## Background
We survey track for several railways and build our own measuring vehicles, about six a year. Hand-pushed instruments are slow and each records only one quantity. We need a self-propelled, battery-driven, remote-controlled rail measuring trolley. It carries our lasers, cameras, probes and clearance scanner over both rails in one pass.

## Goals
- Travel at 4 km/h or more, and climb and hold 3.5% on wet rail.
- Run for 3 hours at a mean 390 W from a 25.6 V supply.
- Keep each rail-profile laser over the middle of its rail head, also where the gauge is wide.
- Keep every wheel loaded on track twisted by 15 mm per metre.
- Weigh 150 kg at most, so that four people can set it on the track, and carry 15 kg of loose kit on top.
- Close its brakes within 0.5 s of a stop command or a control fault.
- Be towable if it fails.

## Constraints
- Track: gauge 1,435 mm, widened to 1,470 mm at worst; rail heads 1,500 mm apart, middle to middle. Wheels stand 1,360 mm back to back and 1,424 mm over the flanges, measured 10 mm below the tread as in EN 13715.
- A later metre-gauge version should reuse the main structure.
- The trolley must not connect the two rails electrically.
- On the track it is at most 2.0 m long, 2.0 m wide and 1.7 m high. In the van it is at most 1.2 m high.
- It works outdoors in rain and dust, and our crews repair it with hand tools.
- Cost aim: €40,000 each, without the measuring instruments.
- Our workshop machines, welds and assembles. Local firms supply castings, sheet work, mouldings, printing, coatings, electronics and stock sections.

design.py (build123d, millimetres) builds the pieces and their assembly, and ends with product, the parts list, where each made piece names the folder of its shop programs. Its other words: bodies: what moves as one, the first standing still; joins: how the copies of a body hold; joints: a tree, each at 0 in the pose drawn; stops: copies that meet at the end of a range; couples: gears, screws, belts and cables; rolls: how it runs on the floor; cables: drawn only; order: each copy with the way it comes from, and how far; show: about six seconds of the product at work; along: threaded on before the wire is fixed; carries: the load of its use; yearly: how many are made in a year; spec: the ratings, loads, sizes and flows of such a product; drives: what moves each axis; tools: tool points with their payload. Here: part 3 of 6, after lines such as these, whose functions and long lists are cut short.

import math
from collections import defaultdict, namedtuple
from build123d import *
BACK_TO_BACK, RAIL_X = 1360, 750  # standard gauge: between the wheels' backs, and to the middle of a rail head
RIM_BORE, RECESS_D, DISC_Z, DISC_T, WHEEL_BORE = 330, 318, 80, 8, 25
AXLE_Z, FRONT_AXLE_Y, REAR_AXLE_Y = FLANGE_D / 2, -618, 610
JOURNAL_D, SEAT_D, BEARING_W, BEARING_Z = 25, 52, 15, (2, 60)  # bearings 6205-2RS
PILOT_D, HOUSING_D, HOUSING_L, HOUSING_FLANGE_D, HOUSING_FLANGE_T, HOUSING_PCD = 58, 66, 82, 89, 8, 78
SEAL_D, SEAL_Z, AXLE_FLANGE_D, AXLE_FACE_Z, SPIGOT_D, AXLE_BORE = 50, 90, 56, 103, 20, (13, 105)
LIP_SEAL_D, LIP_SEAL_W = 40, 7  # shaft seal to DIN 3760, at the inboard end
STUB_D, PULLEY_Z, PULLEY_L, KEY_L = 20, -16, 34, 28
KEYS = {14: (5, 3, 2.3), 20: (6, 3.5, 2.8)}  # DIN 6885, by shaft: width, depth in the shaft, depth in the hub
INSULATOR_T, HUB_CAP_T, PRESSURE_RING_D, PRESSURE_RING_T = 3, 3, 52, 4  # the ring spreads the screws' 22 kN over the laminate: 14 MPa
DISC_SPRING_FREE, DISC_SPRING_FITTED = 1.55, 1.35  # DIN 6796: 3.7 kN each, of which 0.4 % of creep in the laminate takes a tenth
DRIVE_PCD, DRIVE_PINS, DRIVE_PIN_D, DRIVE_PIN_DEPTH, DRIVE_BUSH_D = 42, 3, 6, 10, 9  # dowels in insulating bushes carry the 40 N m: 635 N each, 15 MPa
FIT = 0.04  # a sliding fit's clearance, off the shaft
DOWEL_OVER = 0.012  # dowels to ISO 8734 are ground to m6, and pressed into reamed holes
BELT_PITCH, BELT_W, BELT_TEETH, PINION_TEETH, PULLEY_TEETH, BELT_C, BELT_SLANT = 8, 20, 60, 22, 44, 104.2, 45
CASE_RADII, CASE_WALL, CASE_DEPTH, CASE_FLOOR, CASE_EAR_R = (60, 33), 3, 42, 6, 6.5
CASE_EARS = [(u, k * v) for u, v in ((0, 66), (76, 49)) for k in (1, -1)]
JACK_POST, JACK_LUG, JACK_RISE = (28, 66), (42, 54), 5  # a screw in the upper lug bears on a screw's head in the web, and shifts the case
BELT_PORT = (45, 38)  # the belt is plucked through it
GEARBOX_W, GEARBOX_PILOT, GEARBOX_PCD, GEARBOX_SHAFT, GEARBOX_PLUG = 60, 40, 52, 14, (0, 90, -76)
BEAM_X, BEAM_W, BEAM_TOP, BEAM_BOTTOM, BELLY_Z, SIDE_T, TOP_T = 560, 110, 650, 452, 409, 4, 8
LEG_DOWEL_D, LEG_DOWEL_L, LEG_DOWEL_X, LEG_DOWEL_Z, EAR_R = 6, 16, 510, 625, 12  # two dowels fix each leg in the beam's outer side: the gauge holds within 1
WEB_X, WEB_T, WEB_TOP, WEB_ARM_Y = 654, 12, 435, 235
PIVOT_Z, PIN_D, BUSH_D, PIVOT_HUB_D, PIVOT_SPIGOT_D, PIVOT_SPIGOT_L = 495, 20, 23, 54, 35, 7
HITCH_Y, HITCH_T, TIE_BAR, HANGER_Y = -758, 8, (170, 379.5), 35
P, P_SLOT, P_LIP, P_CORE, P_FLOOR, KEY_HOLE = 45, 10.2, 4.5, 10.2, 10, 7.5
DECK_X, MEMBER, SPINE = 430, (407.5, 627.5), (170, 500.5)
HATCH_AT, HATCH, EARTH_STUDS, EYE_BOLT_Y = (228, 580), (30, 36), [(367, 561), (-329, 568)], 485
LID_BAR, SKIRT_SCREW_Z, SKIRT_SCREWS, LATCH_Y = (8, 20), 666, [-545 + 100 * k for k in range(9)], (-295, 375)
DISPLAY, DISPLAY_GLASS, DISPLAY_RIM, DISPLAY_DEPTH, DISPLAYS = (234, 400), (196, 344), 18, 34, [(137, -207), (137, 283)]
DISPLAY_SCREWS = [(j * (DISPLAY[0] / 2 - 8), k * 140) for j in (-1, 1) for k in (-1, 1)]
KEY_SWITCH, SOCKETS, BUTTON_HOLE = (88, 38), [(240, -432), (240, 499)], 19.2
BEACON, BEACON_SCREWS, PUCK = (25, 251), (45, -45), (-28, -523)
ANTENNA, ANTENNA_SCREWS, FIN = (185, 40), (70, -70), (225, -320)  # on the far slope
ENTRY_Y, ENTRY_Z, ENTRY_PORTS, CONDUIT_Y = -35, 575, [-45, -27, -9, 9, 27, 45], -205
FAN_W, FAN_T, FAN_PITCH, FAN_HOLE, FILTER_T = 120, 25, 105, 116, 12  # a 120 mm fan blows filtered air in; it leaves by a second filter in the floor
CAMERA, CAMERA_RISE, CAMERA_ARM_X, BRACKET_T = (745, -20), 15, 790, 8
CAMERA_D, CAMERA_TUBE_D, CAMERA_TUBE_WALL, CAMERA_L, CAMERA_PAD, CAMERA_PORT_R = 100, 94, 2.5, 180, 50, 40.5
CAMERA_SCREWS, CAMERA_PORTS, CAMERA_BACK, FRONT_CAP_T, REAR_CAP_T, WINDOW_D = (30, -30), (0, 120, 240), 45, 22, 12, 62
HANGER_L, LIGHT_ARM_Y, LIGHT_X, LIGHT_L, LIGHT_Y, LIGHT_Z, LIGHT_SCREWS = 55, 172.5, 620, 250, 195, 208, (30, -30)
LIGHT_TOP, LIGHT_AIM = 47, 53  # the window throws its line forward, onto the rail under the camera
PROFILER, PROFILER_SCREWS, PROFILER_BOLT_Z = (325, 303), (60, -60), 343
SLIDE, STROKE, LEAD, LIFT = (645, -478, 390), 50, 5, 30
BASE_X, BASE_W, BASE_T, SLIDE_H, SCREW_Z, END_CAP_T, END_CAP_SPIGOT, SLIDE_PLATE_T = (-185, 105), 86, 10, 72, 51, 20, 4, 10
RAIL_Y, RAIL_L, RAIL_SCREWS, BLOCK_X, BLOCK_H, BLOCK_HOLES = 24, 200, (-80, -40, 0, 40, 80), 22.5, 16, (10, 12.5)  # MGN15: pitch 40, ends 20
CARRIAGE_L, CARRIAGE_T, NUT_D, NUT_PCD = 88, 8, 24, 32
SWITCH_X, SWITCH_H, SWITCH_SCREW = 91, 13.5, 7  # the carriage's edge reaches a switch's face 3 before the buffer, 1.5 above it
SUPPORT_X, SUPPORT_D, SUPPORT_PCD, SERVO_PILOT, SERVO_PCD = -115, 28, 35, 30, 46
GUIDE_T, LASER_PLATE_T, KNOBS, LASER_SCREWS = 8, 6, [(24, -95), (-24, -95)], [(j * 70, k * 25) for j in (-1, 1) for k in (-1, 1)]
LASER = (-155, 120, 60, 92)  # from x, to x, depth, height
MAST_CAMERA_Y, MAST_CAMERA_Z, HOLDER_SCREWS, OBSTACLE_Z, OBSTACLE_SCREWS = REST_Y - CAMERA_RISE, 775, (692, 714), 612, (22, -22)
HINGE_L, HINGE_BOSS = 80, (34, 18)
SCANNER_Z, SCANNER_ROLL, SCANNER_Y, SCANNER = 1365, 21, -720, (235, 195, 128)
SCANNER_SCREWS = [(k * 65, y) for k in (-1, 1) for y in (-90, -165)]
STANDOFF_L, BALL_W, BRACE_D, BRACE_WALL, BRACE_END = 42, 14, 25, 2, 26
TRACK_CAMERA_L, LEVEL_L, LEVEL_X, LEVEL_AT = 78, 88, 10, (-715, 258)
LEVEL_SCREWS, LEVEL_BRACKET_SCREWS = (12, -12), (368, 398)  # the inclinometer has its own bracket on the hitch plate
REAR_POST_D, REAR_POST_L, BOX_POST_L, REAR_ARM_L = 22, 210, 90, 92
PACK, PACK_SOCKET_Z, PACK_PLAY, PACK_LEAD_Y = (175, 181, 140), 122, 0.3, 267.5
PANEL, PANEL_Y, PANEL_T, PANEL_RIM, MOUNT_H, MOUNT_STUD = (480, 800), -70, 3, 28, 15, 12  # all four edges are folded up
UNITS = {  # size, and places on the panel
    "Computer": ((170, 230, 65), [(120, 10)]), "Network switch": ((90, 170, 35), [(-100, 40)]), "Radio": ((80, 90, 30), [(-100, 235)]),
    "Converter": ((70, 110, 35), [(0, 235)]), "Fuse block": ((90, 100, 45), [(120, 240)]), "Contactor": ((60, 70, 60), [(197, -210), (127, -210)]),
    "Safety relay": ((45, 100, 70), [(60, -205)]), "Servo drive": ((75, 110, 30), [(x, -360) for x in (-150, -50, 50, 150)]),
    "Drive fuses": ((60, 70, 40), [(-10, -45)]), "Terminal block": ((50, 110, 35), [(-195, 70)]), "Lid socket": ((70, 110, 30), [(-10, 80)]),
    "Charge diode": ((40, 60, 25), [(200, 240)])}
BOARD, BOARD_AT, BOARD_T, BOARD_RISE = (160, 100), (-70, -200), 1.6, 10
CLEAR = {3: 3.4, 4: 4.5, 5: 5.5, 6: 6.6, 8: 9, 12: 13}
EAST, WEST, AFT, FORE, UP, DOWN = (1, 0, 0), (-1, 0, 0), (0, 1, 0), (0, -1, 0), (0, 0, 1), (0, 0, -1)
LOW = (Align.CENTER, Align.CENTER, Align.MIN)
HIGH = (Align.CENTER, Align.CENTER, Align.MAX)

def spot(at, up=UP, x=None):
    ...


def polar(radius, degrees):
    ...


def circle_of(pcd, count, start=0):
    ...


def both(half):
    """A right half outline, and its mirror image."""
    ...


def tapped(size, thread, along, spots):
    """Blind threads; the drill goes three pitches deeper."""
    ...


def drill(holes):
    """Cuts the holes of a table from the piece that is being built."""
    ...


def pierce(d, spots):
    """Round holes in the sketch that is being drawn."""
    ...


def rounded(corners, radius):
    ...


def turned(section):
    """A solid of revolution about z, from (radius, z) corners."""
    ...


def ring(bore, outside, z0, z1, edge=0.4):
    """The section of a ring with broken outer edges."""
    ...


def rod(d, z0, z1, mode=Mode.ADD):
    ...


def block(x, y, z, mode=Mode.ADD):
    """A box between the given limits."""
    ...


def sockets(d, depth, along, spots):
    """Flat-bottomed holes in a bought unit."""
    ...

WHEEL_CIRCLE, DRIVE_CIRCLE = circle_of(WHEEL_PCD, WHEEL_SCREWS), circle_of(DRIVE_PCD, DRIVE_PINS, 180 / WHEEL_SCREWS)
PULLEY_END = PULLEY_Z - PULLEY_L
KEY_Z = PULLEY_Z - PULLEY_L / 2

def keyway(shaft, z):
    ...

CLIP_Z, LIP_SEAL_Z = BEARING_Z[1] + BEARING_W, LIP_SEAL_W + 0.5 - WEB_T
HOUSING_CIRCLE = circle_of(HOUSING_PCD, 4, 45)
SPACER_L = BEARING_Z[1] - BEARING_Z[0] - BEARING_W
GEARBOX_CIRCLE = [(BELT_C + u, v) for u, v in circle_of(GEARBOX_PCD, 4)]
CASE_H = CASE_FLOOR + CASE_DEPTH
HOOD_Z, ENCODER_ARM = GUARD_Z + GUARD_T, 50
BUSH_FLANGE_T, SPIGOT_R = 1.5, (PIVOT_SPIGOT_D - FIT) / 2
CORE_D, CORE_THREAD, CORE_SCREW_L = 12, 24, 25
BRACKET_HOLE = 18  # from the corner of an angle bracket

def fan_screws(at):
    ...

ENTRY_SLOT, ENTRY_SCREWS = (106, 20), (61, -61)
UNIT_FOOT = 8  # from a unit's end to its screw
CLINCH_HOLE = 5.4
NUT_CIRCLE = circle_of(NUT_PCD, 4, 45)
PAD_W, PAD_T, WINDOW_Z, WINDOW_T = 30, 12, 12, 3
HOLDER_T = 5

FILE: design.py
LEVEL_BRACKET_HOLES = tapped(5, 14, EAST, [(HITCH_Y + HITCH_T, z, BRACKET_T / 2) for z in LEVEL_BRACKET_SCREWS])


def make_level_bracket():
    (y, z), front, top = LEVEL_AT, HITCH_Y + HITCH_T, LEVEL_BRACKET_SCREWS[1] + 7
    with BuildPart() as bracket:
        with BuildSketch():
            add(rounded([(front, top), (front, TIE_BAR[1] - P / 2), (y - 23, z - 23), (y + 23, z - 23), (y + 23, z + 15), (front + 26, top - 55), (front + 26, top)], 3))
            pierce(6, [(y, z + v) for v in LEVEL_SCREWS])
        extrude(amount=BRACKET_T)
        drill(LEVEL_BRACKET_HOLES)
    return bracket.part


def post_section(length):
    return ring(0, REAR_POST_D, 0, length, 0.5)


def post_holes(length):
    return tapped(8, 20, UP, [(0, 0, 0)]) + tapped(8, 20, DOWN, [(0, 0, length)])


def post(length):
    with BuildPart() as pillar:
        add(turned(post_section(length)))
        drill(post_holes(length))
    return pillar.part


def make_camera_post():
    return post(REAR_POST_L)


def make_box_post():
    return post(BOX_POST_L)


def make_rear_camera_arm():
    with BuildPart() as arm:
        with BuildSketch():
            with Locations((-REAR_ARM_L / 2, 0)):
                SlotCenterToCenter(REAR_ARM_L, 32)
            pierce(CLEAR[8], [(0, 0)])
            pierce(BUTTON_HOLE, [(-REAR_ARM_L, 0)])
        extrude(amount=HOLDER_T)
    return arm.part


# ---------------------------------------------------------------- standard parts

SCREW_HEADS = {  # head diameter, head height and key, by thread
    "Cap": {3: (5.5, 3, 2.5), 4: (7, 4, 3), 5: (8.5, 5, 4), 6: (10, 6, 5), 8: (13, 8, 6)},
    "Button": {4: (7.6, 2.2, 2.5), 5: (9.5, 2.75, 3), 6: (10.5, 3.3, 4), 8: (14, 4.4, 5)},
    "Countersunk": {3: (6.72, 1.86, 2), 4: (8.96, 2.48, 2.5), 5: (11.2, 3.1, 3), 6: (13.44, 3.72, 4)}}
SCREW_STANDARDS = {"Cap": "ISO4762", "Button": "ISO7380", "Countersunk": "ISO10642"}


def make_screw(kind, d, length):
    head, high, key = SCREW_HEADS[kind][d]
    r = head / 2
    crown = {"Cap": [(d / 2, 0), (r, 0), (r, 0.9 * high), (0.9 * r, high), (0, high)],
             "Button": [(d / 2, 0), (r, 0), (r, 0.15 * high), (0.9 * r, 0.4 * high), (0.7 * r, 0.75 * high), (0.45 * r, high), (0, high)],
             "Countersunk": [(d / 2, -high), (r, 0), (0, 0)]}[kind]
    with BuildPart() as screw:
        add(turned([(0, -length), (d / 2 - 0.5, -length), (d / 2, 0.5 - length), *crown]))
        with BuildSketch(Plane.XY.offset(crown[-1][1])):
            RegularPolygon(key / 2, 6, major_radius=False)
        extrude(amount=-0.55 * high, mode=Mode.SUBTRACT)
    return screw.part


CORE_NECK_L = 6


def make_core_screw():
    """Its neck passes a slot, and its head lies in one."""
    with BuildPart() as screw:
        add(turned([(0, -CORE_SCREW_L), (5, -CORE_SCREW_L), (6, 1 - CORE_SCREW_L), (6, -CORE_NECK_L), (4.9, 1 - CORE_NECK_L), (4.9, 0), (9.5, 0), (9.5, 2.5), (6, 5), (0, 5)]))
        with BuildSketch(Plane.XY.offset(5)):
            RegularPolygon(3, 6, major_radius=False)
        extrude(amount=-4, mode=Mode.SUBTRACT)
    return screw.part


def make_dowel(d, length):
    return turned(ring(0, d + DOWEL_OVER, 0, length))


def make_pull_dowel():
    with BuildPart() as dowel:
        add(make_dowel(LEG_DOWEL_D, LEG_DOWEL_L))
        rod(4, LEG_DOWEL_L - 6, LEG_DOWEL_L, Mode.SUBTRACT)  # M4, for the puller
    return dowel.part


def make_disc_spring():
    """As it sits, pressed down from its free height."""
    cone = DISC_SPRING_FITTED - 1.2
    return turned([(2.65, cone), (4.7, 0), (5.5, 0), (5.5, 1.2), (3.5, DISC_SPRING_FITTED), (2.65, DISC_SPRING_FITTED)])


def make_clinch_nut():
    return turned([(2, -0.9), (CLINCH_HOLE / 2, -0.9), (CLINCH_HOLE / 2, 0), (3.95, 0), (3.95, 2), (2, 2)])


def make_target_peg():
    return turned([(0, -TOP_T), (3, -TOP_T), (3, 0), (7, 0), (7, 3), (5, 3), (5, 23), (3.5, 25), (0, 25)])


def make_eye_bolt():
    with BuildPart() as bolt:
        add(turned([(0, -13), (3.5, -13), (4, -12.5), (4, 0), (10, 0), (10, 4), (7, 6), (0, 6)]))
        with Locations((0, 0, 19)):
            Torus(14, 4, rotation=(90, 0, 0))
    return bolt.part


def make_ring(bore, outside, width):
    with BuildPart() as washer:
        rod(outside, 0, width)
        rod(bore, 0, width, Mode.SUBTRACT)
    return washer.part


def make_race(bore, outside, width, edge):
    """A bearing's ring; edge is the one that meets its seat."""
    with BuildPart() as race:
        add(make_ring(bore, outside, width))
        chamfer(race.edges().filter_by(GeomType.CIRCLE).filter_by(lambda e: abs(2 * e.radius - edge) < 0.01), width / 20)
    return race.part


def make_nut(d, flats, high):
    with BuildPart() as nut:
        with BuildSketch():
            RegularPolygon(flats / 2, 6, major_radius=False)
            Circle(d / 2, mode=Mode.SUBTRACT)
        extrude(amount=high)
    return nut.part


def make_lock_nut():
    with BuildPart() as nut:
        add(make_nut(6, 10, 5.2))
        add(turned(ring(6, 9.4, 5.2, 7, 0.7)))
    return nut.part


def make_set_screw():
    with BuildPart() as screw:
        add(turned([(0, -8), (1.25, -8), (2, -7.25), (2, 0), (0, 0)]))
        with BuildSketch():
            RegularPolygon(1, 6, major_radius=False)
        extrude(amount=-2.5, mode=Mode.SUBTRACT)
    return screw.part


def make_hammer_nut(d):
    with BuildPart() as nut:
        with BuildSketch():
            RectangleRounded(9.8, 19.5, 3)
        extrude(amount=-6)
        rod(9.8, 0, 2.5)
        rod(d, -6, 2.5, Mode.SUBTRACT)
    return nut.part


CLIP_REACH, CLIP_T = 15, 1.6  # from the cable to the screw; both legs


def clip_rise(d):
    return d / 2 + 2.3


def make_p_clip(d):
    """The screw stands on the origin, and the cable runs along y at +x."""
    with BuildPart() as clip:
        block((-7, CLIP_REACH), (-7.5, 7.5), (0, CLIP_T))
        with Locations((CLIP_REACH, 0, clip_rise(d))):
            Cylinder(clip_rise(d), 15, rotation=(90, 0, 0))
            Cylinder(d / 2, 15, rotation=(90, 0, 0), mode=Mode.SUBTRACT)
        rod(6.4, 0, CLIP_T, Mode.SUBTRACT)
    return clip.part


def make_breather():
    return turned([(0, -5), (10, -5), (10, 0), (21, 0), (21, 26), (19, 28), (13, 28), (13, 22), (0, 22)])


def make_inspection_plug():
    with BuildPart() as plug:
        add(turned([(0, -5), (8, -5), (8, 0), (10, 0), (10, 2), (9, 3), (0, 3)]))
        block((-7, 7), (-1, 1), (1, 3), Mode.SUBTRACT)
    return plug.part


def make_lip_seal():
    """Its lip is drawn free: 0.2 into the axle."""
    rim, lip = LIP_SEAL_D / 2 + 0.05, JOURNAL_D / 2 - 0.2
    return turned([(lip + 0.8, 0), (rim, 0), (rim, LIP_SEAL_W - 0.6), (rim - 0.6, LIP_SEAL_W), (rim - 1.8, LIP_SEAL_W), (rim - 1.8, 1.8), (lip + 2.5, 1.8), (lip + 2.5, 6), (lip + 1, 6), (lip, 4.8), (lip + 0.8, 3)])


def make_circlip(groove, other, t, gap):
    """As it lies in its groove; other is its free edge's diameter."""
    with BuildPart() as clip:
        with BuildSketch():
            Circle(max(groove, other) / 2)
            Circle(min(groove, other) / 2, mode=Mode.SUBTRACT)
            Rectangle(gap, max(groove, other), align=(Align.CENTER, Align.MAX), mode=Mode.SUBTRACT)
        extrude(amount=t)
    return clip.part


def make_v_ring():
    """It is stretched onto the axle; its lip is drawn free, 0.8 into the housing."""
    return turned([(SEAL_D / 2 - 0.75, 3), (SEAL_D / 2 + 1.5, 3), (29, -0.8), (30, -0.8), (28, 4), (28, 8), (SEAL_D / 2 - 0.75, 8)])


def make_key(shaft):
    with BuildPart() as key:
        extrude(keyway(shaft, 0), KEYS[shaft][0])
    return key.part


def make_flanged_bush():
    return turned([(PIN_D / 2 + 0.02, -20), (BUSH_D / 2 - 0.4, -20), (BUSH_D / 2 + 0.03, -18.8), (BUSH_D / 2 + 0.03, 0), (15, 0), (15, BUSH_FLANGE_T), (PIN_D / 2 + 0.02, BUSH_FLANGE_T)])


def make_grommet(hole, bore, wall):
    lip = hole / 2 + 1.5
    return turned([(bore / 2, -2), (lip - 1, -2), (lip, 0), (hole / 2, 0), (hole / 2, wall), (lip, wall), (lip - 1, wall + 2), (bore / 2, wall + 2)])


def make_blind_grommet(hole, wall):
    lip, bead = hole / 2 + 1.5, hole / 2 + 0.8
    return turned([(0, -2), (bead - 1, -2), (bead, 0), (hole / 2, 0), (hole / 2, wall), (lip, wall), (lip - 1, wall + 2), (0, wall + 2)])


def make_hatch():
    with BuildPart() as hatch:
        with BuildSketch():
            RectangleRounded(*HATCH, 3)
        extrude(amount=2)
        chamfer(hatch.edges().group_by(Axis.Z)[-1], 0.8)
        with BuildSketch():
            RectangleRounded(HATCH[0] - 6, HATCH[1] - 6, 2)
        extrude(amount=-5)
    return hatch.part


def make_gland():
    with BuildPart() as gland:
        rod(16, -8, 0)
        add(make_nut(10, 19, 4))
        add(turned([(0, 4), (10, 4), (10, 16), (7.5, 21), (0, 21)]))
        rod(10, -8, 21, Mode.SUBTRACT)
    return gland.part


ELBOW_RISE, ELBOW_REACH = 16, 35

def make_elbow(thread):
    """An angled plug or gland; its cable leaves along x."""
    with BuildPart() as elbow:
        add(turned([(0, -8), (thread / 2, -8), (thread / 2, 0), (thread / 2 + 2, 0), (thread / 2 + 2, 8), (6.5, 8), (6.5, ELBOW_RISE), (0, ELBOW_RISE)]))
        add(spot((0, 0, ELBOW_RISE), EAST) * turned(ring(0, 15, -10, ELBOW_REACH, 2)))
        rod(thread - 3, -8, -1, Mode.SUBTRACT)
    return elbow.part


PANEL_SOCKET_H = 12


def make_panel_socket():
    with BuildPart() as socket:
        add(make_nut(12, 19, 3))
        rod(16, -SLIDE_PLATE_T, 0)
        add(make_ring(12, 15, PANEL_SOCKET_H))
    return socket.part


def make_star_knob(d, high, thread, stud):
    with BuildPart() as knob:
        with BuildSketch(Plane.XY.offset(high / 2)) as star:
            Circle(d / 2)
            with PolarLocations(0.62 * d, 5):
                Circle(0.24 * d, mode=Mode.SUBTRACT)
            fillet(star.vertices(), 0.08 * d)
        extrude(amount=high / 2)
        chamfer(knob.edges().group_by(Axis.Z)[-1], 0.04 * d)
        rod(thread + 5, 0, high / 2)
        rod(thread, -stud, 0)
    return knob.part


def make_gauge_pin():
    with BuildPart() as pin:
        add(make_nut(6, 13, 5))
        add(turned([(0, -12), (3.5, -12), (4, -11.5), (4, 5), (3.5, 5), (3.5, 20), (7, 20), (7, 27), (6, 28), (0, 28)]))
    return pin.part


def make_buffer(d, high, thread, stud):
    with BuildPart() as buffer:
        rod(d, 0, high)
        fillet(buffer.edges().sort_by(Axis.Z)[-1], 0.35 * d)
        rod(thread, -stud, 0)
    return buffer.part


def make_rubber_mount():
    with BuildPart() as mount:
        rod(20, 0, MOUNT_H)
        rod(6, -MOUNT_STUD, MOUNT_H + MOUNT_STUD)
    return mount.part


def make_shoulder_screw():
    with BuildPart() as screw:
        add(turned([(0, -HINGE_L - 11), (2.5, -HINGE_L - 11), (3, -HINGE_L - 10.5), (3, -HINGE_L), (3.99, -HINGE_L), (3.99, 0), (6.5, 0), (6.5, 5.5), (0, 5.5)]))
        with BuildSketch(Plane.XY.offset(5.5)):
            RegularPolygon(2, 6, major_radius=False)
        extrude(amount=-3.3, mode=Mode.SUBTRACT)
    return screw.part


BALL_D = 19


def make_rod_end():
    with BuildPart() as end:
        Cylinder(14, 10.5, rotation=(90, 0, 0))
        rod(10, -48, -11)
        Sphere(BALL_D / 2 + 0.03, mode=Mode.SUBTRACT)
    return end.part


def make_rod_end_ball():
    with BuildPart() as ball:
        Sphere(BALL_D / 2)
        Cylinder(BALL_D, BALL_W, mode=Mode.INTERSECT)
        Cylinder(5.02, BALL_W, mode=Mode.SUBTRACT)
    return ball.part


def make_angle_bracket():
    with BuildPart() as bracket:
        with BuildSketch(Plane.XZ):
            Polygon((0, 0), (32, 0), (32, 4), (4, 32), (0, 32), align=None)
        extrude(amount=14, both=True)
        block((4, 32), (-11, 11), (4, 32), Mode.SUBTRACT)
        sockets(CLEAR[6], 4, UP, [(BRACKET_HOLE, 0, 0)])
        sockets(CLEAR[6], 4, EAST, [(0, 0, BRACKET_HOLE)])
    return bracket.part


def make_profile_cap():
    with BuildPart() as cap:
        with BuildSketch():
            RectangleRounded(P, P, 3)
        extrude(amount=4)
        rod(P_CORE - 0.2, -12, 0)
        for z in (-4, -8, -12):
            rod(P_CORE + 0.08, z, z + 2)  # the ribs are 10.6 across, and drawn as crushed in the core
    return cap.part


def make_latch():
    """x stands out from the frame, z runs up to the keeper."""
    reach = SKIRT_SCREW_Z - MEMBER[1]
    with BuildPart() as latch:
        block((0, 4), (-22, 22), (-16, 20))
        block((4, 14), (-22, 22), (8, 20))
        block((9, 14), (-22, 22), (20, reach + 12))
        block((3, 9), (-22, 22), (reach + 7, reach + 12))
        sockets(CLEAR[6], 4, EAST, [(0, 0, 0)])
    return latch.part


def make_keeper():
    with BuildPart() as keeper:
        block((0, 3), (-20, 20), (-7, 7))
        block((3, 8), (-20, 20), (4.5, 7))
        sockets(CLEAR[4], 3, EAST, [(0, k * 12, 0) for k in (-1, 1)])
    return keeper.part


# ---------------------------------------------------------------- drives

BELT_LAND, BELT_BACK, BELT_TOOTH = 0.686, 1.554, [(0.958, 3.166), (1.765, 2.614), (2.37, 1.558), (2.9, 0)]  # HTD 8M
PINION_R, PULLEY_R = (n * BELT_PITCH / (2 * math.pi) for n in (PINION_TEETH, PULLEY_TEETH))
BELT_LEAN = math.asin((PULLEY_R - PINION_R) / BELT_C)
BELT_RUN, PINION_WRAP = BELT_C * math.cos(BELT_LEAN), PINION_R * (math.pi - 2 * BELT_LEAN)
SET_SCREWS, SET_SCREW_Z, PINION_HUB, TEETH_Z = [(*polar(1, a), 0) for a in (135, 225)], 4, 40, (9.5, 32.5)


def make_pulley(teeth, bore, hub, flanged):
    outside, flank = teeth * BELT_PITCH / math.pi - 2 * BELT_LAND, [(0.3, 3.05), (-1.6, 2.55), (-3.5, 1.5)]
    width, _, depth = KEYS[bore]
    with BuildSketch() as groove:
        Polygon(*flank, *[(u, -v) for u, v in flank[::-1]], align=None)
    with BuildPart() as pulley:
        with BuildSketch(Plane.XY.offset(TEETH_Z[0])):
            Circle(outside / 2)
            with PolarLocations(outside / 2, teeth):
                add(groove.sketch, mode=Mode.SUBTRACT)
        extrude(amount=TEETH_Z[1] - TEETH_Z[0])
        if flanged:
            for z in (TEETH_Z[0] - 1.5, TEETH_Z[1]):
                rod(outside + 5.5, z, z + 1.5)
        else:
            for z in (TEETH_Z[0], TEETH_Z[1] - 8):
                rod(outside - 17, z, z + 8, Mode.SUBTRACT)  # leaves a web
        rod(hub, 0, PULLEY_L)
        for way in SET_SCREWS if flanged else ():
            sockets(4, hub / 2, way, [(0, 0, SET_SCREW_Z)])
        rod(bore, 0, PULLEY_L, Mode.SUBTRACT)
        block((0, bore / 2 + depth), (-width / 2, width / 2), (0, PULLEY_L), Mode.SUBTRACT)
    return pulley.part


def on_belt(s, h):
    """The point s along the loop, clockwise from the top of the wheel's pulley, and h outside the pitch line."""
    sin, cos = math.sin(BELT_LEAN), math.cos(BELT_LEAN)
    if s < BELT_RUN:
        return (PULLEY_R + h) * sin + s * cos, (PULLEY_R + h) * cos - s * sin
    s -= BELT_RUN
    if s < PINION_WRAP:
        turn = math.pi / 2 - BELT_LEAN - s / PINION_R
        return BELT_C + (PINION_R + h) * math.cos(turn), (PINION_R + h) * math.sin(turn)
    s -= PINION_WRAP
    if s < BELT_RUN:
        return BELT_C + (PINION_R + h) * sin - s * cos, -(PINION_R + h) * cos - s * sin
    turn = BELT_LEAN - math.pi / 2 - (s - BELT_RUN) / PULLEY_R
    return (PULLEY_R + h) * math.cos(turn), (PULLEY_R + h) * math.sin(turn)


def make_belt():
    half = [(u, -BELT_LAND - depth) for u, depth in BELT_TOOTH]
    first, length = BELT_RUN + PINION_WRAP / 2, BELT_TEETH * BELT_PITCH  # a tooth lies on the line of centres
    inside = [on_belt((first + k * BELT_PITCH + u) % length, h) for k in range(BELT_TEETH) for u, h in [(-u, h) for u, h in half[::-1]] + half]
    a, b = on_belt(0, BELT_BACK), on_belt(BELT_RUN, BELT_BACK)
    with BuildPart() as belt:
        with BuildSketch():
            with BuildLine():
                Line(a, b)
                ThreePointArc(b, (BELT_C + PINION_R + BELT_BACK, 0), (b[0], -b[1]))
                Line((b[0], -b[1]), (a[0], -a[1]))
                ThreePointArc((a[0], -a[1]), (-PULLEY_R - BELT_BACK, 0), a)
            make_face()
            Polygon(*inside, align=None, mode=Mode.SUBTRACT)
        extrude(amount=BELT_W / 2, both=True)
    return belt.part


GEARBOX_BOLTS = circle_of(GEARBOX_PCD, 4, 45)
CASE_Z = -WEB_T - CASE_H  # the gearbox's face, on the hub's scale
PINION_Z = PULLEY_END - CASE_Z


def make_gearmotor():
    """z is the output, y runs up the motor: bevel stage, planetary stages, motor, brake and encoder."""
    half, axis = GEARBOX_W / 2, Plane.XZ.offset(0).shift_origin((0, 0, -GEARBOX_W / 2))
    with BuildPart() as unit:
        block((-half, half), (-half, half), (-GEARBOX_W, 0))
        chamfer(unit.edges().filter_by(Axis.Z), 4)
        rod(GEARBOX_PILOT - FIT, 0, 3)
        for start, end, d, square in ((half, 70, 58, False), (70, 148, GEARBOX_W, True), (148, 171, 56, False), (171, 184, 46, False)):
            with BuildSketch(axis.offset(-start)):
                RectangleRounded(d, d, 8) if square else Circle(d / 2)
            extrude(amount=start - end)
        with Locations((0, GEARBOX_PLUG[1], GEARBOX_PLUG[2])):
            Cylinder(11, -GEARBOX_W - GEARBOX_PLUG[2], align=LOW)
        rod(17.1, -30, 3, Mode.SUBTRACT)
        sockets(5, 12, DOWN, [(*at, 0) for at in GEARBOX_BOLTS])
        sockets(17, 10, UP, [GEARBOX_PLUG])
    return unit.part


def make_gearbox_shaft():
    end, r = PINION_Z + PULLEY_L, GEARBOX_SHAFT / 2
    with BuildPart() as shaft:
        add(turned([(0, -29.9), (8.5, -29.9), (8.5, PINION_Z), (r, PINION_Z), (r, end - 0.5), (r - 0.5, end), (0, end)]))
        extrude(keyway(GEARBOX_SHAFT, PINION_Z + PULLEY_L / 2), r, mode=Mode.SUBTRACT)
    return shaft.part


ENCODER_SOCKET = (0, 40, PULLEY_END + 14)


def make_encoder():
    with BuildPart() as encoder:
        rod(58, PULLEY_END + 4, PULLEY_Z - 1)
        block((20, ENCODER_ARM + 7), (-7, 7), (PULLEY_Z - 4, PULLEY_Z - 1))  # torque arm
        block((ENCODER_ARM - 7, ENCODER_ARM + 7), (-7, 7), (PULLEY_Z - 1, -WEB_T))
        block((-9, 9), (0, ENCODER_SOCKET[1]), (ENCODER_SOCKET[2] - 9, ENCODER_SOCKET[2] + 9))
        rod(26.1, PULLEY_END, 0, Mode.SUBTRACT)
        sockets(12, 10, FORE, [ENCODER_SOCKET])
        sockets(CLEAR[5], 8, DOWN, [(ENCODER_ARM, 0, -WEB_T)])
    return encoder.part


def make_encoder_hub():
    with BuildPart() as hub:
        rod(26, PULLEY_END, PULLEY_Z)
        rod(33, PULLEY_END, PULLEY_END + 3.5)
        rod(STUB_D, PULLEY_END, PULLEY_Z, Mode.SUBTRACT)
    return hub.part


def rail_section(play):
    w, waist = 7.5 + play, 6.3 + play
    return both([(w, -play), (w, 4.5), (waist, 5.8), (waist, 6.8), (w, 8), (w, 9.5 + play), (w - 0.5, 10 + play)])


def make_guide_rail():
    with BuildPart() as rail:
        with BuildSketch(Plane.YZ):
            Polygon(*rail_section(0), align=None)
        extrude(amount=RAIL_L / 2, both=True)
        with Locations(*[(x, 0, 10) for x in RAIL_SCREWS]):
            CounterBoreHole(1.75, 3, 4.5)
    return rail.part


GUIDE_THREADS = [(j * BLOCK_HOLES[0], k * BLOCK_HOLES[1], BLOCK_H) for j in (-1, 1) for k in (-1, 1)]


def make_guide_block():
    with BuildPart() as guide:
        block((-13.35, 13.35), (-16, 16), (4, BLOCK_H))
        block((-21, 21), (-15.5, 15.5), (4, BLOCK_H - 0.6))  # end caps with wipers
        with BuildSketch(Plane.YZ):
            Polygon(*rail_section(0.08), align=None)
        extrude(amount=25, both=True, mode=Mode.SUBTRACT)
        sockets(3, 5, DOWN, GUIDE_THREADS)
    return guide.part


SCREW_SHOULDER, SCREW_END = SUPPORT_X + 14, BASE_X[1] + 1
COUPLING_X, SERVO_L = (-166, -136), 98


def make_ball_screw():
    return turned([(0, -149), (3, -149), (3, -132), (4, -132), (4, SCREW_SHOULDER), (6, SCREW_SHOULDER), (6, SCREW_END), (4, SCREW_END), (4, SCREW_END + 8), (0, SCREW_END + 8)])


def make_ball_nut():
    with BuildPart() as nut:
        rod(40, 0, 10)
        block((-20, 20), (-15, 15), (0, 10), Mode.INTERSECT)
        rod(NUT_D - FIT, -30, 0)
        rod(12.2, -30, 10, Mode.SUBTRACT)
        sockets(CLEAR[4], 10, UP, [(*at, 0) for at in NUT_CIRCLE])
    return nut.part


def make_screw_support():
    with BuildPart() as support:
        block((-17.5, 17.5), (-17.5, 17.5), (-7, 0))
        chamfer(support.edges().filter_by(Axis.Z), 2)
        rod(SUPPORT_D - FIT, 0, 13)
        rod(13.1, -7, 13, Mode.SUBTRACT)
        rod(16.1, -3, 10, Mode.SUBTRACT)
        sockets(CLEAR[3], 7, DOWN, [(*at, 0) for at in circle_of(SUPPORT_PCD, 4, 45)])
    return support.part


def make_support_rings():
    """The inner rings of the angular-contact pair, with their lock nut."""
    return turned([(4, -14), (7, -14), (7, -7.5), (6.5, -7.5), (6.5, -2.95), (8, -2.95), (8, 9.95), (6.5, 9.95), (6.5, 14), (4, 14)])


def make_coupling():
    bellows = [(r, 9 + 2 * k + dz) for k in range(6) for r, dz in ((12, 0.5), (9.5, 1.5))]
    return turned([(4, 0), (12.5, 0), (12.5, 9), *bellows, (12.5, 21), (12.5, 30), (3, 30), (3, 19), (7, 19), (7, 11), (4, 11)])


def make_servo():
    with BuildPart() as servo:
        with BuildSketch():
            RectangleRounded(40, 40, 3)
        extrude(amount=-6)
        with BuildSketch(Plane.XY.offset(-6)):
            Rectangle(40, 40)
            Rectangle(38, 60, rotation=45, mode=Mode.INTERSECT)
        extrude(amount=-70)
        rod(38, -SERVO_L, -76)  # encoder
        rod(SERVO_PILOT - FIT, 0, 2.5)
        rod(8.1, -40, 2.5, Mode.SUBTRACT)
        sockets(17, 10, UP, [(0, 0, -SERVO_L)])
        sockets(CLEAR[4], 6, DOWN, [(*at, 0) for at in circle_of(SERVO_PCD, 2, 45)])
    return servo.part


def make_servo_shaft():
    with BuildPart() as shaft:
        rod(8, -39.9, 30)
    return shaft.part


def make_limit_switch():
    with BuildPart() as switch:
        block((-12, 12), (-4.5, 4.5), (0, SWITCH_H))
        with Locations((SWITCH_SCREW, 0, SWITCH_H)):
            CounterBoreHole(1.7, 3, SWITCH_H - 10)
    return switch.part


# ---------------------------------------------------------------- sensors

LASER_CAP_T, LASER_SOCKETS = 10, [(LASER[0], 0, z) for z in (-14, 14)]  # Ethernet and trigger
LASER_THREADS = [(x, k * LASER[2] / 2, z) for x, z in LASER_SCREWS for k in (-1, 1)]


def laser_section():
    with BuildSketch(Plane.YZ) as section:
        Rectangle(LASER[2], LASER[3])
        chamfer(section.vertices().group_by(Axis.Y)[-1], 11)
        fillet(section.vertices(), 4)
    return section.sketch


def make_laser():
    with BuildPart() as laser:
        extrude(laser_section().moved(Pos(LASER[0], 0, 0)), LASER[1] - LASER[0] - LASER_CAP_T, dir=EAST)
        block((RAIL_X - SLIDE[0] - 28, RAIL_X - SLIDE[0] + 3), (-18, 18), (-LASER[3] / 2, 2 - LASER[3] / 2), Mode.SUBTRACT)  # windows of laser and camera
        block((-110, -60), (-18, 18), (-LASER[3] / 2, 2 - LASER[3] / 2), Mode.SUBTRACT)
        sockets(12, 10, EAST, LASER_SOCKETS)
        for at in LASER_THREADS:
            sockets(5, 10, (0, -at[1], 0), [at])
    return laser.part


def make_laser_cap():
    with BuildPart() as cap:
        extrude(laser_section(), LASER_CAP_T, dir=EAST)
        chamfer(cap.edges().group_by(Axis.X)[-1], 1.5)
        sockets(6, 1.5, WEST, [(LASER_CAP_T, j * 20, k * 33) for j in (-1, 1) for k in (-1, 1)])  # its screws' heads
    return cap.part


def make_camera():
    foot = CAMERA_PAD - PAD_T
    with BuildPart() as camera:
        block((-22, 22), (-22, 22), (-CAMERA_BACK, 15))
        block((22, foot), (-12, 12), (-10, 15))
        add(turned([(0, 15), (18, 15), (18, 40), (22, 44), (22, 70), (24, 72), (24, 96), (19, 96), (17, 90), (0, 93)]))
    return camera.part


def make_disc(d, t):
    with BuildPart() as disc:
        rod(d, 0, t)
    return disc.part


def make_probe_sensor():
    return turned([(0, -165), (22, -165), (22, -125), (30, -120), (30, 0), (12.5, 0), (12.5, 12), (0, 12)])


CONDUIT_D, ELBOW_TURN, ELBOW = 20, 55, (70, 45)  # the elbow's mouth: above its seat, and aside


def make_conduit_elbow():
    with BuildPart() as elbow:
        rod(25, -12, 0)
        add(make_nut(10, 42, 40))
        rod(34, 40, ELBOW[0])
        with Locations((0, 0, ELBOW[0])):
            Sphere(18)
            Cylinder(16, ELBOW[1], rotation=(0, 90, 0), align=LOW)
        rod(10, -12, 40, Mode.SUBTRACT)
    return elbow.part


def make_conduit_fitting():
    with BuildPart() as fitting:
        rod(25, -10, 0)
        add(make_nut(CONDUIT_D + 1, 34, 8))
        rod(32, 8, 50)
        rod(CONDUIT_D + 1, -10, 50, Mode.SUBTRACT)
    return fitting.part


def make_cable_entry():
    with BuildPart() as entry:
        with BuildSketch():
            RectangleRounded(138, 34, 5)
            pierce(8.5, [(u, 0) for u in ENTRY_PORTS])
        extrude(amount=10)
        sockets(4, 9, UP, [(u, 0, 0) for u in ENTRY_SCREWS])
    return entry.part


LIGHT_THREADS, LIGHT_SOCKET = [(x, 0, v) for x in (0, LIGHT_L) for v in LIGHT_SCREWS], (LIGHT_L / 2, 0, LIGHT_TOP)
LIGHT_PADS = [(x, 0, LIGHT_TOP) for x in (BRACKET_HOLE, LIGHT_L - BRACKET_HOLE)]


def make_line_light():
    run, rise = polar(14, LIGHT_AIM)
    with BuildPart() as light:
        block((0, LIGHT_L), (-15, 15), (-42, LIGHT_TOP))
        with BuildSketch(Plane.YZ):
            add(rounded([(run - 23, -48), (23, -48), (23, -34), (-23, -34), (-23, rise - 48)], 1.5))  # the slanted face is its window
        extrude(amount=LIGHT_L)
        with Locations((LIGHT_L / 2, 0, LIGHT_TOP)), GridLocations(8, 0, 31, 1):
            Box(3, 44, 84, align=HIGH)  # cooling ribs
        for at in LIGHT_THREADS:
            sockets(5, 12, (LIGHT_L / 2 - at[0], 0, 0), [at])
        sockets(6, 13, DOWN, LIGHT_PADS)
        sockets(12, 10, DOWN, [LIGHT_SOCKET])
    return light.part


PROFILER_W, PROFILER_HALF = 96, 88
PROFILER_X = WEB_X + PROFILER_W / 2
PROFILER_SOCKETS = [(0, -PROFILER_HALF, z) for z in (-8, 14)]  # Ethernet and trigger
PROFILER_THREADS = [(k * PROFILER_W / 2, v, PROFILER_BOLT_Z - PROFILER[1]) for k in (-1, 1) for v in PROFILER_SCREWS]


def make_profile_sensor():
    with BuildPart() as sensor:
        with BuildSketch(Plane.YZ):
            add(rounded(both([(55, -58), (PROFILER_HALF, -35), (PROFILER_HALF, 58)]), 5))
        extrude(amount=PROFILER_W / 2, both=True)
        block((-28, 28), (-40, 40), (-58, -56), Mode.SUBTRACT)  # window
        for at in PROFILER_THREADS:
            sockets(6, 14, (-at[0], 0, 0), [at])
        sockets(12, 10, AFT, PROFILER_SOCKETS)
    return sensor.part


OBSTACLE_SOCKET = (0, -20, 48)


def make_obstacle_sensor():
    with BuildPart() as sensor:
        block((-42, 42), (-40, 0), (-48, 48))
        fillet(sensor.edges().filter_by(Axis.Z), 9)
        chamfer(sensor.edges().group_by(Axis.Z)[-1], 5)
        block((-22, 22), (-40, -38), (0, 36), Mode.SUBTRACT)
        block((-20, 20), (-40, -39), (-38, -6), Mode.SUBTRACT)
        sockets(4, 9, FORE, [(u, 0, 0) for u in OBSTACLE_SCREWS])
        sockets(12, 10, DOWN, [OBSTACLE_SOCKET])
    return sensor.part


def make_obstacle_window():
    with BuildPart() as window:
        block((-22, 22), (-40, -38), (0, 36))
    return window.part


HEAD_Z, SCANNER_PLUGS = SCANNER[2] / 2, [(-SCANNER[0] / 2, y, 88) for y in (-42, -66)]


def make_scanner():
    w, length, high = SCANNER
    with BuildPart() as scanner:
        with BuildSketch():
            add(rounded(both([(w / 2 - 28, -length), (w / 2, -105), (w / 2, 0)]), 14))
        extrude(amount=high)
        fillet(scanner.edges().group_by(Axis.Z)[-1] + scanner.edges().group_by(Axis.Z)[0], 4)
        for k in (-1, 1):
            block(sorted((k * (w / 2 - 3), k * w / 2)), (-85, 0), (0, 68), Mode.SUBTRACT)  # the sunk panel under the plugs
        block((-14, 14), (-length - 16, -length + 5), (3, 9))  # lug under the head
        sockets(30.2, 40, AFT, [(0, -length, HEAD_Z)])
        sockets(6, 12, UP, [(*at, 0) for at in SCANNER_SCREWS])
        sockets(12, 10, EAST, SCANNER_PLUGS)
    return scanner.part


def make_scanner_head():
    with BuildPart() as head:
        add(turned([(0, -39.9), (15, -39.9), (15, 0.5), (53, 0.5), (53, 10), (50, 14), (46, 14), (46, 58), (42, 63), (0, 63)]))
        block((-16, 16), (-50, -41), (20, 52), Mode.SUBTRACT)  # the beam's window
    return head.part


PLUG_THREAD_L, PLUG_LENGTH = 8, 50


def make_plug(thread):
    r, bore = thread / 2 + 2, 0.75 * thread
    with BuildPart() as plug:
        add(turned([(0, -PLUG_THREAD_L), (r - 2, -PLUG_THREAD_L), (r - 2, 0), (r, 0), (r, 14), (r - 1, 14), (r - 1, 22), (r, 22), (r, 40), (r - 3, PLUG_LENGTH), (0, PLUG_LENGTH)]))
        rod(bore, -PLUG_THREAD_L, -1, Mode.SUBTRACT)
        block((bore / 2 - 1, bore / 2 + 0.5), (-0.8, 0.8), (-PLUG_THREAD_L, -1))  # its key
    return plug.part


def make_track_camera():
    with BuildPart() as camera:
        add(turned([(0, 10 - TRACK_CAMERA_L), (6, 10 - TRACK_CAMERA_L), (6, -TRACK_CAMERA_L), (25, -TRACK_CAMERA_L), (25, 0), (29, 0), (29, 12), (24, 12), (24, 8), (0, 8)]))
        sockets(14, 5, DOWN, [(k * 9, 0, 8) for k in (-1, 1)])  # its lens and its lamp
    return camera.part


LEVEL_SOCKET = (0, -27, 20)


def make_inclinometer():
    with BuildPart() as level:
        add(turned([(0, 0), (21, 0), (22.5, 1.5), (22.5, LEVEL_L - 4), (20, LEVEL_L), (0, LEVEL_L)]))
        with Locations(spot(LEVEL_SOCKET, AFT)):
            Cylinder(9, 12, align=LOW)
        sockets(12, 10, AFT, [LEVEL_SOCKET])
        sockets(5, 12, UP, [(v, 0, 0) for v in LEVEL_SCREWS])
    return level.part


DISTANCE_SOCKET = (0, -14, 20)


def make_distance_sensor():
    with BuildPart() as sensor:
        block((-32, 32), (-14, 14), (0, 36))
        chamfer(sensor.edges().filter_by(Axis.Y), 3)
        sockets(4, 9, UP, [(u, 0, 0) for u in (-22, 22)])
        sockets(12, 10, AFT, [DISTANCE_SOCKET])
    return sensor.part


def make_gnss_receiver():
    with BuildPart() as box:
        block((-25, 85), (-45, 45), (0, 70))
        fillet(box.edges().filter_by(Axis.Z), 8)
        chamfer(box.edges().group_by(Axis.Z)[-1], 3)
        block((-26, 86), (-46, 46), (52, 53), Mode.SUBTRACT)  # the lid's seam
        block((-20, 80), (-40, 40), (52, 53))
        rod(8, -14, 0)
    return box.part


def make_rear_camera():
    """Its lens is in the side barrel, which looks back along the track, 35 degrees down."""
    run, drop = polar(1, 35)
    with BuildPart() as camera:
        add(turned([(0, -72), (11, -72), (15, -62), (15, -35), (17, -33), (17, 0), (9.5, 0), (9.5, 22), (0, 22)]))
        add(spot((0, 0, -11), (0, -run, -drop)) * turned([(0, 0), (9, 0), (9, 28), (11, 31), (11, 78), (9, 78), (9, 74), (0, 75)]))
    return camera.part


# ---------------------------------------------------------------- controls and electrics

DISPLAY_SOCKET = (85, 0, -DISPLAY_DEPTH)


def make_display():
    w, length = DISPLAY
    with BuildPart() as display:
        with BuildSketch():
            RectangleRounded(w, length, 5)
        extrude(amount=6)
        with BuildSketch():
            RectangleRounded(w - 2 * DISPLAY_RIM, length - 2 * DISPLAY_RIM, 3)
        extrude(amount=-DISPLAY_DEPTH)
        with Locations((0, 0, 4)):
            Box(DISPLAY_GLASS[0] + 3, DISPLAY_GLASS[1] + 3, 2, align=LOW, mode=Mode.SUBTRACT)
        sockets(4, 5, UP, [(*at, 0) for at in DISPLAY_SCREWS])
        sockets(12, 10, UP, [DISPLAY_SOCKET])
    return display.part


def make_display_glass():
    with BuildPart() as glass:
        Box(*DISPLAY_GLASS, 2, align=LOW)
    return glass.part


def make_push_button():
    return turned([(0, -32), (8, -32), (8, -14), (9.5, -14), (9.5, 0), (12.5, 0), (12.5, 4), (10.5, 5), (10.5, 9), (8, 11), (0, 11)])


def make_key_switch():
    with BuildPart() as switch:
        add(turned([(0, -32), (8, -32), (8, -14), (9.5, -14), (9.5, 0), (12.5, 0), (12.5, 3), (10, 6), (0, 6)]))
        block((-5, 5), (-1, 1), (0, 6), Mode.SUBTRACT)
    return switch.part


def make_capped_socket():
    with BuildPart() as socket:
        add(turned([(0, -25), (8, -25), (8, -14), (9.5, -14), (9.5, 0), (15, 0), (15, 22), (12, 27), (0, 27)]))
        block((-14, -7), (-2, 2), (22, 34))
    return socket.part


STOP_DEPTH = 24


def make_stop_button():
    """Its contacts are sealed in the body, which ends in an M12 socket; two wings guard the head."""
    with BuildPart() as button:
        add(turned([(0, -STOP_DEPTH), (10, -STOP_DEPTH), (10, -13), (11, -13), (11, 0), (14.75, 0), (14.75, 8), (24, 15), (24, 35), (22, 35), (22, 17), (9, 17), (9, 20), (0, 20)]))
        for k in (-1, 1):
            block((-15, 15), sorted((k * 12, k * 25)), (19, 35), Mode.SUBTRACT)
        sockets(12, 10, UP, [(0, 0, -STOP_DEPTH)])
    return button.part


def make_stop_head():
    return turned([(0, 20), (17, 20), (20, 24), (20, 32), (15, 38), (0, 40)])


def make_isolator():
    with BuildPart() as isolator:
        add(turned([(0, -50), (10, -50), (10, -16), (11, -16), (11, 0), (24, 0), (24, 14), (0, 14)]))
        block((-26, 26), (-5, 5), (14, 32))
    return isolator.part


def make_beacon_base():
    with BuildPart() as base:
        add(turned([(0, 0), (67, 0), (67, 30), (64, 34), (0, 34)]))
        sockets(4, 10, UP, [(u, 0, 0) for u in BEACON_SCREWS])
    return base.part


def make_beacon_lens():
    ribs = [(62 - 0.8 * k - dr, 10 * k + dz) for k in range(6) for dr, dz in ((0, 0), (0, 7), (1.8, 8.5))]
    return turned([(58, 0), *ribs, (57, 60), (54, 68), (44, 73), (0, 76), (0, 72), (43, 69), (52, 60)])


def make_puck():
    with BuildPart() as puck:
        rod(54, 0, 13)
        fillet(puck.edges().sort_by(Axis.Z)[-1], 6)
    return puck.part


def make_antenna():
    with BuildPart() as antenna:
        with BuildSketch(Plane.YZ):
            add(rounded([(-110, 0), (110, 0), (110, 42), (-10, 54), (-110, 42)], 4))
        extrude(amount=28, both=True)
        sockets(4, 10, UP, [(0, v, 0) for v in ANTENNA_SCREWS])
    return antenna.part


def make_fin_antenna():
    with BuildPart() as fin:
        with BuildSketch():
            SlotOverall(110, 50, rotation=90)
        with BuildSketch(Plane.XY.offset(42)):
            SlotOverall(55, 20, rotation=90)
        loft()
        rod(19, -12, 0)
    return fin.part


def make_battery():
    with BuildPart() as pack:
        Box(*PACK, align=LOW)
        fillet(pack.edges().filter_by(Axis.X), 8)
        chamfer(pack.faces().filter_by(Axis.X).edges(), 2.5)
        sockets(20, 10, FORE, [(0, PACK[1] / 2, PACK_SOCKET_Z)])
    return pack.part


def make_unit(name):
    """A cased unit with two feet, cooling grooves and two terminal strips."""
    w, length, high = UNITS[name][0]
    with BuildPart() as unit:
        Box(w, length, high - 6, align=LOW)
        chamfer(unit.edges().filter_by(Axis.Y).group_by(Axis.Z)[-1], 2)
        Box(w - 10, length + 4 * UNIT_FOOT - 2, 2, align=LOW)
        with Locations((0, 0, high - 6)):
            with GridLocations(9, 0, int(w // 9) - 1, 1):
                Box(4, length - 44, 6, align=HIGH, mode=Mode.SUBTRACT)
            with GridLocations(0, length - 20, 1, 2):
                Box(w - 8, 14, 6, align=LOW)
        sockets(CLEAR[4], 2, UP, [(0, k * (length / 2 + UNIT_FOOT), 0) for k in (-1, 1)])
    return unit.part


LID_PLUG_D, LID_SOCKET = 48, (0, 0, UNITS["Lid socket"][0][2])


def make_lid_socket():
    with BuildPart() as socket:
        add(make_unit("Lid socket"))
        rod(LID_PLUG_D + 8, 0, LID_SOCKET[2])
        sockets(LID_PLUG_D, 10, DOWN, [LID_SOCKET])
    return socket.part


FAN_SCREWS = [(*at, 0) for at in fan_screws((0, 0))]


def make_fan():
    with BuildPart() as fan:
        with BuildSketch():
            RectangleRounded(FAN_W, FAN_W, 6)
            pierce(FAN_HOLE, [(0, 0)])
            pierce(CLEAR[4], FAN_SCREWS)
            Circle(21)
        extrude(amount=FAN_T)
        with Locations((0, 0, FAN_T / 2)), PolarLocations(39, 7):
            Box(42, 26, 1.5, rotation=(35, 0, 0))  # blades and struts are drawn as one
    return fan.part


def make_air_filter():
    with BuildPart() as frame:
        with BuildSketch():
            RectangleRounded(FAN_W + 4, FAN_W + 4, 6)
        extrude(amount=FILTER_T)
        with Locations((0, 0, FILTER_T / 2)), GridLocations(0, 12, 1, 8):
            Box(94, 7, 2 * FILTER_T, rotation=(25, 0, 0), mode=Mode.SUBTRACT)  # louvres; the mat behind them is left out
        sockets(4, 10, UP, FAN_SCREWS)
    return frame.part


def make_board_standoff():
    with BuildPart() as standoff:
        add(make_nut(3, 5.5, BOARD_RISE))
        rod(3, -6, 3)
    return standoff.part


# ---------------------------------------------------------------- where each copy lies, what it moves with, and how it goes in

places, bodies, joins, order = defaultdict(list), defaultdict(list, frame=[]), [], []
screw_names = {}


def neat(vector):
    return [round(v, 5) + 0.0 for v in vector]


class Group:
    """A sub-assembly. Places and ways are given in its own frame, which lies at base."""

    def __init__(self, name, body, base=Location()):
        self.name, self.body, self.base, self.steps = name, body, base, []

    def point(self, at):
        return neat((self.base * Location(at)).position)

    def way(self, way):
        return neat(Vector(self.point(way)) - self.base.position)

    def copy(self, piece, place, body=None):
        places[piece].append(self.base * place)
        name = f"{piece}-{len(places[piece])}"
        bodies[body or self.body].append(name)
        return name

    def step(self, names, way=None, travel=100, **words):
        self.steps.append({"put": names, **({"from": self.way(way), "travel": travel} if way else {}), **words})
        return names

    def put(self, piece, place, way=None, travel=100, body=None, **words):
        return self.step([self.copy(piece, place, body)], way, travel, **words)[0]

    def put_all(self, piece, spots, way, travel=40, body=None):
        """Copies that stand on their places along the way that they come from."""
        return self.step([self.copy(piece, spot(at, way), body) for at in spots], way, travel)

    def screws(self, kind, d, length, way, spots, body=None):
        piece = f"{kind} screw M{d}x{length}"
        screw_names[piece] = f"{SCREW_STANDARDS[kind]} M{d}x{length}"
        return self.put_all(piece, spots, way, length + 5, body)

    def hammer_nuts(self, d, face, along, spots):
        """Each is dropped into the slot under its spot, and turned a quarter."""
        return [self.put(f"Hammer nut M{d}", spot(Vector(at) - Vector(face) * P_LIP, face, along), face, 20, turn={"at": self.point(at), "axis": self.way(face), "angle": 90}) for at in spots]

    def core_screws(self, way, spots):
        return self.put_all("Core screw", spots, way, CORE_SCREW_L + 5)

    def slot_screw(self, end, way):
        """It stands out of a profile's end, so that its head slides into the slot of the profile that lies along way."""
        self.core_screws(way, moved([end], way, P_LIP))

    def take(self, group, way=None, travel=100, **words):
        order.append({"group": group.name, "steps": group.steps})
        self.step(["@" + group.name], way, travel, **words)


def copies(piece, shape):
    return [place * shape for place in places[piece]]


def crosswise(s, y, t, x=0, z=0):
    """A plate that is drawn in x and z, from y to y + t; s = -1 turns it to the near side."""
    return spot((x, y + t * (s > 0), z), (0, -s, 0), (s, 0, 0))


def lengthwise(s, x, t, y=0, z=0):
    """A plate that is drawn in y and z, on side s from x to x + t."""
    return spot((min(s * x, s * (x + t)), y, z), EAST, AFT)


def moved(spots, way, distance):
    return [Vector(at) + Vector(way) * distance for at in spots]


def back(way):
    return tuple(-v for v in way)


named = {}  # the copies that joints and drives name


def fit_hub(leg, s, axle_y, key, body):
    """Builds a hub on the bench, and puts it on the leg; returns its wheel's group, which is still to be put on, and its axle."""
    base = spot((s * WEB_X, axle_y, AXLE_Z), (s, 0, 0), (0, *polar(1, 180 - BELT_SLANT)) if axle_y < 0 else FORE)
    hub, seat = Group(key + " hub", leg.body, base), Group(key + " seat", leg.body, spot((s * WEB_X, axle_y, AXLE_Z), (s, 0, 0), AFT))
    housing, = hub.step([seat.copy("Bearing housing", Location())])
    inner = []
    for z in BEARING_Z:
        if inner:
            hub.put("Outer spacer", Pos(0, 0, z - SPACER_L), UP, 70)
            hub.put("Inner spacer", Pos(0, 0, z - SPACER_L), UP, 70, body)
        rings = hub.step([hub.copy("Wheel bearing outer ring", Pos(0, 0, z)), hub.copy("Wheel bearing inner ring", Pos(0, 0, z), body)], UP, 80)
        inner.append(rings[1])
    hub.put("Bore circlip", Pos(0, 0, CLIP_Z), UP, 20)
    stub = Group(key + " axle", body, base)
    axle = stub.put("Axle", Location())
    joins.extend([ring, axle, "press"] for ring in inner)
    joins.append([stub.put("V ring", Pos(0, 0, HOUSING_L), DOWN, 130), axle, "press"])
    hub.take(stub, UP, 125)
    hub.put("Axle circlip", Pos(0, 0, BEARING_Z[0] - 1.2), DOWN, 50, body)
    joins.append([hub.put("Lip seal", Pos(0, 0, LIP_SEAL_Z - LIP_SEAL_W), DOWN, 50), housing, "press"])
    leg.take(hub, (s, 0, 0), 70)
    seat.screws("Cap", 6, 20, UP, [(*at, HOUSING_FLANGE_T) for at in HOUSING_CIRCLE])
    leg.steps += seat.steps
    wheel = Group(key + " wheel", body, base)
    joins.extend([pin, axle, "press"] for pin in wheel.put_all("Dowel 6x20", [(*at, AXLE_FACE_Z - DRIVE_PIN_DEPTH) for at in DRIVE_CIRCLE], UP, 20))
    wheel.put("Insulator", Pos(0, 0, AXLE_FACE_Z), UP, 30)
    named[body] = wheel.put("Wheel", Pos(0, 0, BACK_TO_BACK / 2 - WEB_X), UP, 120)
    disc_z = AXLE_FACE_Z + INSULATOR_T
    wheel.put_all("Drive bush", [(*at, disc_z) for at in DRIVE_CIRCLE], UP, 15)
    wheel.put_all("Insulating sleeve", [(*at, disc_z) for at in WHEEL_CIRCLE], UP, 15)
    wheel.put("Hub cap", Pos(0, 0, disc_z + DISC_T), UP, 30)
    wheel.put("Pressure ring", Pos(0, 0, disc_z + DISC_T + HUB_CAP_T), UP, 30)
    seats = [(*at, disc_z + DISC_T + HUB_CAP_T + PRESSURE_RING_T) for at in WHEEL_CIRCLE]
    wheel.put_all("Disc spring", seats, UP, 10)
    wheel.screws("Cap", 5, 30, UP, moved(seats, UP, DISC_SPRING_FITTED))
    return wheel, axle

def fit_drive(leg, side, s, base):
    """Pulleys, belt case and gearmotor of a front leg."""
    wheel, pinion, motor_at = f"{side} front wheel", f"{side} pinion", Pos(BELT_C, 0, CASE_Z)
    drive, case = Group(side + " drive", leg.body, base), Group(side + " belt case", leg.body, base)
    drive.put("Axle key", Pos(0, 0, KEY_Z), EAST, 15, wheel)
    pulley = drive.put("Wheel pulley", Pos(0, 0, PULLEY_END), DOWN, 45, wheel)
    drive.put("Pulley circlip", Pos(0, 0, PULLEY_END - 1.2), DOWN, 15, wheel)
    post_v = -s * JACK_POST[1]  # the upper side
    drive.screws("Cap", 8, 12, DOWN, [(JACK_POST[0], post_v, -WEB_T)])
    case.put("Belt case", Pos(0, 0, CASE_Z))
    upright = motor_at * Rot(0, 0, -90 - s * BELT_SLANT)
    named[side + " gearmotor"] = case.step([case.copy("Gearmotor", upright), case.copy("Gearbox shaft", motor_at, pinion)], DOWN, 60)
    case.put("Motor plug", upright * spot(GEARBOX_PLUG, DOWN), DOWN, 15)
    case.screws("Cap", 5, 16, UP, [(*at, CASE_Z + CASE_FLOOR) for at in GEARBOX_CIRCLE])
    case.put("Key", Pos(BELT_C, 0, KEY_Z), body=pinion, path=[case.way((8, 0, 0)), case.way((0, 0, 40))])
    loop = Group(side + " belt", leg.body, base)
    small = loop.put("Motor pulley", Pos(BELT_C, 0, PULLEY_END), body=pinion)
    for way in SET_SCREWS:
        loop.put_all("Set screw", moved([(BELT_C, 0, PULLEY_END + SET_SCREW_Z)], way, GEARBOX_SHAFT / 2 + 8), way, 15, pinion)
    belt = loop.put("Belt", Pos(0, 0, PULLEY_END + sum(TEETH_Z) / 2), in_place="wound")  # a closed belt, hooked over the flange
    case.take(loop, UP, 50)
    case.put_all("Breather", [(0, 0, CASE_Z)], DOWN, 15)
    drive.take(case, DOWN, 50)  # the belt slides onto the wheel's pulley, which has no flanges
    named[side + " belt"] = (pulley, small, belt)
    drive.put_all("Washer M5", [(*ear, CASE_Z) for ear in CASE_EARS], DOWN, 10)
    drive.screws("Cap", 5, 60, DOWN, [(*ear, CASE_Z - 1) for ear in CASE_EARS])
    drive.screws("Cap", 5, 25, EAST, [(JACK_POST[0] + SCREW_HEADS["Cap"][8][0] / 2 + 25, post_v, -WEB_T - JACK_RISE)])
    drive.put_all("Inspection plug", [(*BELT_PORT, CASE_Z)], DOWN, 15)
    leg.steps += drive.steps
